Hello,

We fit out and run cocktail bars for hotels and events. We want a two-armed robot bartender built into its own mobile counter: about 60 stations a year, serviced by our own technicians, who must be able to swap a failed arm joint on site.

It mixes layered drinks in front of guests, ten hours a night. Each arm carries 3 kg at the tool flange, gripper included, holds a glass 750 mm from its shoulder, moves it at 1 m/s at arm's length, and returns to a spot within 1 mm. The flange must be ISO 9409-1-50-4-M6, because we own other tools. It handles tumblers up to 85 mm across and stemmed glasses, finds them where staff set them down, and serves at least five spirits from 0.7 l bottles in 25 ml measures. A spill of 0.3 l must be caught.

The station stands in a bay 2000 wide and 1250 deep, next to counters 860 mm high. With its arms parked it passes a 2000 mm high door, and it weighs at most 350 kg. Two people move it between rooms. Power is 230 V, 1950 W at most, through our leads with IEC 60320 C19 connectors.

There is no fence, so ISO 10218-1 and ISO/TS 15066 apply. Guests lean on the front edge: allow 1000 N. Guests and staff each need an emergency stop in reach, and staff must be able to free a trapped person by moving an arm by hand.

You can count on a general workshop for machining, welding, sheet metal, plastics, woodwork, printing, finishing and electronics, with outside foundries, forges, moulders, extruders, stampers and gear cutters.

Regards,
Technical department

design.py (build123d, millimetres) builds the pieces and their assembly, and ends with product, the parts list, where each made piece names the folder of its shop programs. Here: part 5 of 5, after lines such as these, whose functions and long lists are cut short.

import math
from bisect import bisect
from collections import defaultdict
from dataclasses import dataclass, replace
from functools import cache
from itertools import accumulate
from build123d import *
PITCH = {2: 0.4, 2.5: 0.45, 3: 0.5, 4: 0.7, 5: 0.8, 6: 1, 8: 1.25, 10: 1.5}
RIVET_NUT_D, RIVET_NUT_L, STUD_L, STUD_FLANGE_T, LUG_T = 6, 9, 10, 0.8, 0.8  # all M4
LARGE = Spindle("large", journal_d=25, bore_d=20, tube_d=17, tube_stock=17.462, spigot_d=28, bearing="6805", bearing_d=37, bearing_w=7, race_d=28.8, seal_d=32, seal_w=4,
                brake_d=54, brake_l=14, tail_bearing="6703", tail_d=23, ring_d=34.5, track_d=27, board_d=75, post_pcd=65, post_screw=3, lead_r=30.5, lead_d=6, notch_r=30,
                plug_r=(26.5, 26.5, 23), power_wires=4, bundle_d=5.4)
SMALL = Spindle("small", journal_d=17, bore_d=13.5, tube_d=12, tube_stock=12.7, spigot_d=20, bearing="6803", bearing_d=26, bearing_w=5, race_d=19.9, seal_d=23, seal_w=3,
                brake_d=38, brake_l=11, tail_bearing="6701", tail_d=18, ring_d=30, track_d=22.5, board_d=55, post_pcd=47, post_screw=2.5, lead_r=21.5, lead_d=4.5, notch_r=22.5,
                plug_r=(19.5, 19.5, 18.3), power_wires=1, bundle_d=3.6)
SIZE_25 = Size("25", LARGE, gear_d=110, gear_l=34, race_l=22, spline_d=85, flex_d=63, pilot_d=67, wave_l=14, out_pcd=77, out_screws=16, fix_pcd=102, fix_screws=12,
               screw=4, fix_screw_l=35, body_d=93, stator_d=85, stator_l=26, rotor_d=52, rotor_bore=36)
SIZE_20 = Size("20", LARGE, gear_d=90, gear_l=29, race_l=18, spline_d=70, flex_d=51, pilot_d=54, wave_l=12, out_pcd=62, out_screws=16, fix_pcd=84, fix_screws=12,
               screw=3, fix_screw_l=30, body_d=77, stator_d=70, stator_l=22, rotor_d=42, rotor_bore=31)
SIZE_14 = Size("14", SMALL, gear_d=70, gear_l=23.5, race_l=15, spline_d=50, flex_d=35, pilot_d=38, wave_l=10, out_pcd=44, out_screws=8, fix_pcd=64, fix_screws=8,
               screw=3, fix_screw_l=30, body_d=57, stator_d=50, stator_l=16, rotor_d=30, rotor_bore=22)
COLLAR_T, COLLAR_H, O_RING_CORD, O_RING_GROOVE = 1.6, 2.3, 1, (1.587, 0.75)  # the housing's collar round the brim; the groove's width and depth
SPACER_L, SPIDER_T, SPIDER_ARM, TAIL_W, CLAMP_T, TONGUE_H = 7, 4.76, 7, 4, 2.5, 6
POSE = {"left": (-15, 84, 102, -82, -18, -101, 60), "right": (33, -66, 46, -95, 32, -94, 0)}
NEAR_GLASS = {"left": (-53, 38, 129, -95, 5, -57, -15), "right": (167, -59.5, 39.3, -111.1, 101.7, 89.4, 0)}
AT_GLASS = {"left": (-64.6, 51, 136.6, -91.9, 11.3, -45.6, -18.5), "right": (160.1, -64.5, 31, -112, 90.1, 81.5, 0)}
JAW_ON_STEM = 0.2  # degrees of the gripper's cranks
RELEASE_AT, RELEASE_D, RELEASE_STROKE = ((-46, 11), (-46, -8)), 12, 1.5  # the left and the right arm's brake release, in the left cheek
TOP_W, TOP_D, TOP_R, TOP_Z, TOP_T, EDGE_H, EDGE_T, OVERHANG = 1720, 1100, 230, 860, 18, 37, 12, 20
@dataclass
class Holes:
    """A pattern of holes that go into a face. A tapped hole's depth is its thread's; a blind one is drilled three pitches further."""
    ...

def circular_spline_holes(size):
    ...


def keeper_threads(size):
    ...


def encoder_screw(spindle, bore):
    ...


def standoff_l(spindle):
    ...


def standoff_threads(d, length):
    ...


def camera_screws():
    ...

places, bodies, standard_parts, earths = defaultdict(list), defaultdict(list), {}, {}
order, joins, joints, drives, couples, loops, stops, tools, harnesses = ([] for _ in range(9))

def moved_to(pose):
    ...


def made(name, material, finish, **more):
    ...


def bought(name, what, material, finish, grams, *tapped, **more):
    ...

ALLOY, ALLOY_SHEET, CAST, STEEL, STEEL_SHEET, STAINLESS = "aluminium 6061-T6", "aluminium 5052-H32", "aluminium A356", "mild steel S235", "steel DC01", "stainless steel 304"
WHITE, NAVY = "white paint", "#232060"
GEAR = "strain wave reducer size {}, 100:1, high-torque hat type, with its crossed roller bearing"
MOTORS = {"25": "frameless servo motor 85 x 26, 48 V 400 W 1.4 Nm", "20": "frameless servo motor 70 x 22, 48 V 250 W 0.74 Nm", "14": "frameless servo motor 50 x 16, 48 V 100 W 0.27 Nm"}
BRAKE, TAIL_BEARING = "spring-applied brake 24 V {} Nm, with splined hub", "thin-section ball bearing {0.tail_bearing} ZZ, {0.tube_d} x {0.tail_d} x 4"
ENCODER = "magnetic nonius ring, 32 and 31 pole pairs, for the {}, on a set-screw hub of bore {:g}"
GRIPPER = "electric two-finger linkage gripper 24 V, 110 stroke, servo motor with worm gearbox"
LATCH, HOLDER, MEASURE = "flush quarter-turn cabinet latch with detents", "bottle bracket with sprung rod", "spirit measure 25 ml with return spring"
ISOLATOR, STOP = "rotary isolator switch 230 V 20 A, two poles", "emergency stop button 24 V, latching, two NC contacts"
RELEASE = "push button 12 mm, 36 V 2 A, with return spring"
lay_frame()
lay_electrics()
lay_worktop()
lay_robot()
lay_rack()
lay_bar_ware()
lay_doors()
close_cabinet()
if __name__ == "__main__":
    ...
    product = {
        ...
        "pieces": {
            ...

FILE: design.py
            **bought("Crossed roller inner ring 25", GEAR.format(25), "steel", "steel", 300),
            **bought("Crossed roller outer ring 25", GEAR.format(25), "steel", "steel", 520, keeper_threads(SIZE_25)),
            **bought("Flexspline 25", GEAR.format(25), "steel", "steel", 100),
            **bought("Wave generator 25", GEAR.format(25), "steel", "steel", 90),
            **bought("Stator 25", MOTORS["25"], "steel", "copper", 370),
            **bought("Rotor 25", MOTORS["25"], "steel", "blackened steel", 90),
            "O ring 25": {"bought": f"ORING {SIZE_25.o_ring_bore}x{O_RING_CORD}"},
            **made("Motor housing 20", ALLOY, "anodised aluminium"),
            **made("Bearing plate 20", ALLOY, "anodised aluminium"),
            **made("Rotor shaft 20", "alloy steel 42CrMo4", "steel"),
            **made("Output hub 20", ALLOY, "anodised aluminium"),
            **made("Cable tube 20", STAINLESS, "stainless steel"),
            **bought("Circular spline 20", GEAR.format(20), "steel", "steel", 170, *circular_spline_holes(SIZE_20)),
            **bought("Crossed roller inner ring 20", GEAR.format(20), "steel", "steel", 165),
            **bought("Crossed roller outer ring 20", GEAR.format(20), "steel", "steel", 320, keeper_threads(SIZE_20)),
            **bought("Flexspline 20", GEAR.format(20), "steel", "steel", 65),
            **bought("Wave generator 20", GEAR.format(20), "steel", "steel", 90),
            **bought("Stator 20", MOTORS["20"], "steel", "copper", 220),
            **bought("Rotor 20", MOTORS["20"], "steel", "blackened steel", 55),
            "O ring 20": {"bought": f"ORING {SIZE_20.o_ring_bore}x{O_RING_CORD}"},
            **made("Motor housing 14", ALLOY, "anodised aluminium"),
            **made("Bearing plate 14", ALLOY, "anodised aluminium"),
            **made("Rotor shaft 14", "alloy steel 42CrMo4", "steel"),
            **made("Output hub 14", ALLOY, "anodised aluminium"),
            **made("Cable tube 14", STAINLESS, "stainless steel"),
            **bought("Circular spline 14", GEAR.format(14), "steel", "steel", 75, *circular_spline_holes(SIZE_14)),
            **bought("Crossed roller inner ring 14", GEAR.format(14), "steel", "steel", 85),
            **bought("Crossed roller outer ring 14", GEAR.format(14), "steel", "steel", 175, keeper_threads(SIZE_14)),
            **bought("Flexspline 14", GEAR.format(14), "steel", "steel", 45),
            **bought("Wave generator 14", GEAR.format(14), "steel", "steel", 30),
            **bought("Stator 14", MOTORS["14"], "steel", "copper", 80),
            **bought("Rotor 14", MOTORS["14"], "steel", "blackened steel", 22),
            "O ring 14": {"bought": f"ORING {SIZE_14.o_ring_bore}x{O_RING_CORD}"},
            **made("Drive board large", "FR4", "green plastic"),
            "Bearing 6805 inner ring": {"bought": "BEARING 6805"},
            "Bearing 6805 outer ring": {"bought": "BEARING 6805"},
            **bought("Wave spring large", "wave spring washer for bearing 6805, 2 high free", "spring steel", "steel", 1),
            **bought("Lip seal large", "shaft seal G 25x32x4 NBR", "rubber NBR", "black rubber", 2),
            **bought("Brake large", BRAKE.format(1.2), "steel", "blackened steel", 150),
            **bought("Brake hub large", BRAKE.format(1.2), "steel", "blackened steel", 16),
            **bought("Brake disc large", BRAKE.format(1.2), "steel", "blackened steel", 9),
            **bought("Rotor encoder ring large", ENCODER.format("iC-MU150", LARGE.stub_d), "aluminium", "dark grey plastic", 8, encoder_screw(LARGE, LARGE.stub_d)),
            **bought("Output encoder ring large", ENCODER.format("iC-MU150", LARGE.tube_d), "aluminium", "dark grey plastic", 11, encoder_screw(LARGE, LARGE.tube_d)),
            **bought("Spacer large", "hexagon spacer M3x7 male-female", "brass", "brass", 1.5, threads=standoff_threads(LARGE.post_screw, SPACER_L)),
            **made("Tail spider large", ALLOY, "aluminium"),
            **bought("Bearing 6703 inner ring", TAIL_BEARING.format(LARGE), "steel", "steel", 2),
            **bought("Bearing 6703 outer ring", TAIL_BEARING.format(LARGE), "steel", "steel", 3),
            **made("Cable clamp large", "PA12", "white plastic"),
            **bought("Standoff large", "hexagon spacer M3x18 male-female", "brass", "brass", 3, threads=standoff_threads(LARGE.post_screw, standoff_l(LARGE))),
            **made("Drive board small", "FR4", "green plastic"),
            "Bearing 6803 inner ring": {"bought": "BEARING 6803"},
            "Bearing 6803 outer ring": {"bought": "BEARING 6803"},
            **bought("Wave spring small", "wave spring washer for bearing 6803, 2 high free", "spring steel", "steel", 1),
            **bought("Lip seal small", "shaft seal G 17x23x3 NBR", "rubber NBR", "black rubber", 2),
            **bought("Brake small", BRAKE.format(0.3), "steel", "blackened steel", 55),
            **bought("Brake hub small", BRAKE.format(0.3), "steel", "blackened steel", 8),
            **bought("Brake disc small", BRAKE.format(0.3), "steel", "blackened steel", 4),
            **bought("Rotor encoder ring small", ENCODER.format("iC-MU", SMALL.stub_d), "aluminium", "dark grey plastic", 8, encoder_screw(SMALL, SMALL.stub_d)),
            **bought("Output encoder ring small", ENCODER.format("iC-MU", SMALL.tube_d), "aluminium", "dark grey plastic", 9, encoder_screw(SMALL, SMALL.tube_d)),
            **bought("Spacer small", "hexagon spacer M2.5x7 male-female", "brass", "brass", 1, threads=standoff_threads(SMALL.post_screw, SPACER_L)),
            **made("Tail spider small", ALLOY, "aluminium"),
            **bought("Bearing 6701 inner ring", TAIL_BEARING.format(SMALL), "steel", "steel", 1.3),
            **bought("Bearing 6701 outer ring", TAIL_BEARING.format(SMALL), "steel", "steel", 1.8),
            **made("Cable clamp small", "PA12", "white plastic"),
            **bought("Standoff small", "hexagon spacer M2.5x15 male-female", "brass", "brass", 2, threads=standoff_threads(SMALL.post_screw, standoff_l(SMALL))),
            **made("Joint ring 128", "acetal (POM)", NAVY + " plastic"),
            **made("Joint ring 108", "acetal (POM)", NAVY + " plastic"),
            **made("Joint ring 94", "acetal (POM)", NAVY + " plastic"),
            **made("Joint ring 84", "acetal (POM)", NAVY + " plastic"),
            **made("Shoulder link", CAST, WHITE),
            **made("Shoulder link cover", "PA12", WHITE),
            **made("Shoulder throat cover", "PA12", WHITE),
            **made("Shoulder pod", CAST, WHITE),
            **made("Shoulder pod cover", "ABS", WHITE),
            **made("Upper arm link", CAST, WHITE),
            **made("Upper arm link cover", "PA12", WHITE),
            **made("Port plate", ALLOY, "anodised aluminium"),
            **bought("Port cap", "blanking cap for a D-sub 9 cut-out", "rubber EPDM", "black rubber", 1.5),
            **made("Upper arm throat cover", "PA12", WHITE),
            **made("Elbow pod", CAST, WHITE),
            **made("Elbow pod cover", "ABS", WHITE),
            **made("Forearm link", CAST, WHITE),
            **made("Forearm link cover", "PA12", WHITE),
            **made("Forearm throat cover", "PA12", WHITE),
            **made("Wrist pod", CAST, WHITE),
            **made("Wrist pod cover", "ABS", WHITE),
            **made("Tool flange", ALLOY, "anodised aluminium"),
            **made("Gripper adapter", ALLOY, "black anodised aluminium"),
            **bought("Gripper body", GRIPPER, "aluminium", "#16161f paint", 620),
            **bought("Gripper crank A", GRIPPER, "aluminium", "#16161f paint", 55),
            **bought("Gripper crank B", GRIPPER, "aluminium", "#16161f paint", 55),
            **bought("Gripper rocker", GRIPPER, "aluminium", "aluminium", 35),
            **bought("Gripper jaw", GRIPPER, "aluminium", "#16161f paint", 28),
            **made("Finger", ALLOY, "black anodised aluminium"),
            **made("Finger pad", "silicone", "black rubber"),
            **bought("Tie mount", "adhesive cable tie mount 12 x 12", "PA6", "white plastic", 0.3),
            **bought("Cable bush", "cable bush for a 50 hole", "rubber EPDM", "black rubber", 20),
            **made("Power board", "FR4", "green plastic"),
            **made("Shoulder mount", ALLOY, WHITE),
            **made("Yoke wing", ALLOY, "aluminium"),
            **made("Yoke block", ALLOY, "aluminium"),
            **made("Spine plate", ALLOY, "aluminium"),
            **made("Neck", ALLOY, "aluminium"),
            **made("Camera bar", ALLOY, "aluminium"),
            **made("Plinth base", ALLOY_SHEET, WHITE),
            **made("Outer cheek", ALLOY_SHEET, WHITE),
            **made("Inner cheek", ALLOY_SHEET, WHITE),
            **made("Cheek cover left", ALLOY_SHEET, WHITE),
            **made("Cheek cover right", ALLOY_SHEET, WHITE),
            **made("Plinth cover", ALLOY_SHEET, WHITE),
            **made("Connector panel", ALLOY_SHEET, WHITE),
            **made("Vent panel", ALLOY_SHEET, WHITE),
            **bought("Terminal block", "through-panel terminal block 2 x 10, 5.08 pitch, with plugs", "PA6", "#2f6b3a plastic", 70),
            **bought("Pendant socket", "M12 flange socket, 8 poles", "brass", "nickel", 25),
            **bought("Bridging plug", "M12 bridging plug, 8 poles", "PA6", "#c8581e plastic", 12),
            **made("Louvre", "PA12", WHITE),
            **bought("Release switch", RELEASE, "brass", "nickel", 7, threads=[{"male": True, "d": RELEASE_D, "pitch": 0.75, "from": [0, 0, 0], "to": [0, 0, -10]}]),
            **bought("Release button", RELEASE, "brass", "nickel", 2),
            **bought("Release nut", "panel nut M12 x 0.75", "brass", "nickel", 1, threads=[{"male": False, "d": RELEASE_D, "pitch": 0.75, "from": [0, 0, 0], "to": [0, 0, 2.5]}]),
            **made("Front shell", "ABS", WHITE),
            **made("Back shell", "ABS", WHITE),
            **made("Chest block", "PA12", "white plastic"),
            **made("Belly block", "PA12", "white plastic"),
            **made("Cowl left", "ASA", WHITE),
            **made("Cowl right", "ASA", WHITE),
            **made("Lower bead left", "PA12", NAVY + " paint"),
            **made("Lower bead right", "PA12", NAVY + " paint"),
            **made("Upper bead left", "PA12", NAVY + " paint"),
            **made("Upper bead right", "PA12", NAVY + " paint"),
            **bought("Bow tie", "bow tie", "fabric", "black fabric", 12),
            **made("Neck cover", "PA12", WHITE),
            **made("Head shell", "PA12", WHITE),
            **made("Chin", "PA12", "dark grey paint"),
            **bought("Camera", "USB camera 5 V 1 W, 30 mm barrel, 190 degree fisheye", "aluminium", "black plastic", 60, camera_screws()),
            **made("Front rail", STEEL, WHITE),
            **made("Rear rail", STEEL, WHITE),
            **made("Cross rail", STEEL, WHITE),
            **made("Bearer", STEEL, WHITE),
            **made("Side rail", STEEL, WHITE),
            **made("Stub rail", STEEL, WHITE),
            **made("Post", STEEL, WHITE),
            **made("Rear post", STEEL, WHITE),
            **made("Door post", STEEL, WHITE),
            **made("Caster plate", STEEL, WHITE),
            **made("Mounting plate", STEEL, WHITE),
            **made("Rack bar", STEEL, WHITE),
            **made("Rack foot", STEEL, WHITE),
            **made("Rack post front", STEEL, WHITE),
            **made("Rack post rear", STEEL, WHITE),
            **made("Floor", STEEL_SHEET, WHITE),
            **made("Front skin", STEEL_SHEET, WHITE),
            **made("Back panel", STEEL_SHEET, WHITE),
            **made("Switch panel", STEEL_SHEET, WHITE),
            **made("Door", STEEL_SHEET, WHITE),
            **made("Left end panel", STEEL_SHEET, WHITE),
            **made("Right end panel", STEEL_SHEET, WHITE),
            **made("Electrical panel", STEEL_SHEET, WHITE),
            **made("Worktop", "acrylic", "white plastic"),
            **made("Worktop edge", "acrylic", "white plastic"),
            **made("Rear edge", "acrylic", "white plastic"),
            **made("Drip tray", "acetal (POM)", "black plastic"),
            **made("Drip grid", STAINLESS, "stainless steel"),
            **made("Rack rail", ALLOY, "black anodised aluminium"),
            **made("Stand base", "acrylic", "clear"),
            **made("Stand column", "acrylic", "clear"),
            **made("Stand top", "acrylic", "clear"),
            **made("Sign", "acrylic", "#1414a0 plastic"),
            **bought("Caster", "levelling caster, 500 kg, plate 90 x 90", "aluminium", "#e4e0d0 paint", 1250),
            **bought("Hinge", "concealed pivot hinge, pin 6", "steel", "zinc steel", 28),
            **bought("Latch", LATCH, "PA6-GF30", "#8c8c8c plastic", 95),
            **bought("Latch cam", LATCH, "steel", "zinc steel", 80),
            **bought("Bottle holder", HOLDER, "aluminium", "chrome", 220),
            **bought("Bottle clamp", HOLDER, "aluminium", "chrome", 90),
            **bought("Measure", MEASURE, "copolyester", "clear", 60),
            **bought("Plunger", MEASURE, "PP", "black plastic", 20),
            **bought("Bottle", "bottle of spirits 0.7 l", "glass", "clear", 1000, prop=True),
            **bought("Red bottle", "bottle of grenadine 0.7 l", "glass", "#8c1020 plastic", 1200, prop=True),
            **bought("Tumbler", "tumbler", "glass", "clear", 250, prop=True),
            **bought("Cocktail glass", "stemmed glass", "glass", "clear", 110, prop=True),
            **bought("Spoon", "bar spoon", "stainless steel", "stainless steel", 25, prop=True),
            **bought("Breaker", "residual-current breaker 230 V C10 30 mA, two poles", "PA6", "light grey plastic", 220),
            **bought("DC breaker", "circuit breaker 60 V DC C20, two poles", "PA6", "light grey plastic", 230),
            **bought("Earth bar", "earth bar, six ways", "brass", "brass", 60),
            **bought("Terminal rail", "distribution terminals 230 V 24 A, two groups of four", "PA6", "light grey plastic", 90),
            **bought("Supply 24 V", "power supply 230 V to 24 V 240 W", "aluminium", "aluminium", 750),
            **bought("Supply 48 V", "power supply 230 V to 48 V 1000 W, current sharing", "aluminium", "aluminium", 1950),
            **bought("Contactor", "safety contactor 48 V DC 32 A, three poles, coil 24 V, mirror contact", "PA6", "dark grey plastic", 500),
            **bought("Brake chopper", "shunt regulator 52 V with braking resistor 200 W", "aluminium", "aluminium", 450),
            **bought("Controller", "robot controller 24 V 60 W with two-channel safety processor", "steel", "dark grey paint", 9000),
            **bought("Mains inlet", "IEC C20 inlet with filter 250 V 16 A", "PA6", "black plastic", 90),
            **bought("Isolator", ISOLATOR, "PA6", "black plastic", 70, threads=[{"male": True, "d": 22, "pitch": 1, "from": [0, 0, 0], "to": [0, 0, -14]}]),
            **bought("Isolator knob", ISOLATOR, "PA6", "black plastic", 15),
            **bought("Stop switch", STOP, "PA6", "yellow plastic", 60, threads=[{"male": True, "d": 22, "pitch": 1, "from": [0, 0, 0], "to": [0, 0, -14]}]),
            **bought("Stop button", STOP, "PA6", "red plastic", 15),
            **bought("Switch nut", "panel nut M22 x 1", "PA6", "black plastic", 2, threads=[{"male": False, "d": 22, "pitch": 1, "from": [0, 0, 0], "to": [0, 0, 5]}]),
            "Nut M4": {"bought": "ISO4032 M4"},
            **bought("Rivet nut", "blind rivet nut M4, knurled, flush head", "steel", "zinc steel", 1.2, Holes(Plane.XY, [(0, 0)], 4, RIVET_NUT_L, "tap")),
            **bought("Weld stud", "weld stud M4x10, ISO 13918 PT, for earth", "steel", "copper", 1, threads=[{"male": True, "d": 4, "pitch": PITCH[4], "from": [0, 0, STUD_FLANGE_T], "to": [0, 0, STUD_L]}]),
            **bought("Sealant", "polyurethane sealant for food areas", "polyurethane rubber", "white rubber", 25),
            **bought("Felt ring large", "felt sealing ring 16.5 x 24 x 2", "felt", "grey felt", 0.1),
            **bought("Felt ring small", "felt sealing ring 11.5 x 16 x 2", "felt", "grey felt", 0.1),
            **bought("Wide washer", "wide washer M10, ISO 7093", "steel", "zinc steel", 12),
            **bought("Earth lock washer", "serrated lock washer M4, DIN 6798", "steel", "zinc steel", 0.2),
            **standard_parts,
        },
        "bodies": bodies, "joins": joins, "joints": joints, "drives": drives, "couples": couples, "loops": loops, "stops": stops, "tools": tools,
        # 230 V, 8.5 A: inlet, isolator, 10 A breaker and terminal rail feed the three supplies. Earth goes to the bar, each supply, the panel and the frame ("mains"), and from
        # the frame to each door and the back panel ("earth"). The robot sees 48 V at most; its plinth lies bare on the mounting plate.
        # 48 V, 16.4 A an arm with all joints at rated torque and full speed, held to 20 A by the controller: two supplies with a 20 A breaker each, two contactors in series,
        # brake chopper, power board with a 20 A blade fuse an arm ("drive power"), then from drive to drive on four wires a pole. The elbow's drive fuses the wrist at 4 A.
        # 24 V, 8.3 A: one supply, limited to 10 A, feeds the controller ("control"), and through it the power board ("arm link"), with a 2 A fuse for each arm's logic and gripper.
        # Safe 24 V, 1.7 A an arm: from the same supply through the third pole of both contactors and a 3.15 A fuse an arm, to every brake coil and gate driver.
        # Each joint's drive board has the bridge for its motor, the switch for its brake ("motor") and the chips of both encoders.
        # Each arm has one CAN bus on a twisted pair, whose end resistors are those of controller and gripper.
        # The two channels of the three stops, the pendant and the safety inputs go to the controller, which drops both contactors: the brakes close and the bridges are blocked.
        # While its release button is held ("release"), an arm has the safe 24 V without the 48 V: its drives open the brakes and short the windings, and it can be led by hand.
        # 5 V, 0.4 A: the cameras hang on the controller's USB.
        "harnesses": harnesses, "order": order,
        "show": [{"move": {**moved_to(NEAR_GLASS), "left crank A": 20}, "seconds": 2.3},
                 {"move": moved_to(AT_GLASS), "seconds": 0.4},
                 {"move": {"left crank A": JAW_ON_STEM}, "seconds": 0.4},
                 {"move": {"right J7": 45}, "seconds": 0.4},
                 {"move": {"right J7": -45}, "seconds": 0.8},
                 {"move": {"right J7": 0, "left crank A": 20}, "seconds": 0.4},
                 {"move": moved_to(NEAR_GLASS), "seconds": 0.4},
                 {"move": {**moved_to(POSE), "left crank A": 0}, "seconds": 2.3}],
        "spec": {"grams": 270000, "size": [None, TOP_D, None], "volts": 230, "watts": 1950},
    }
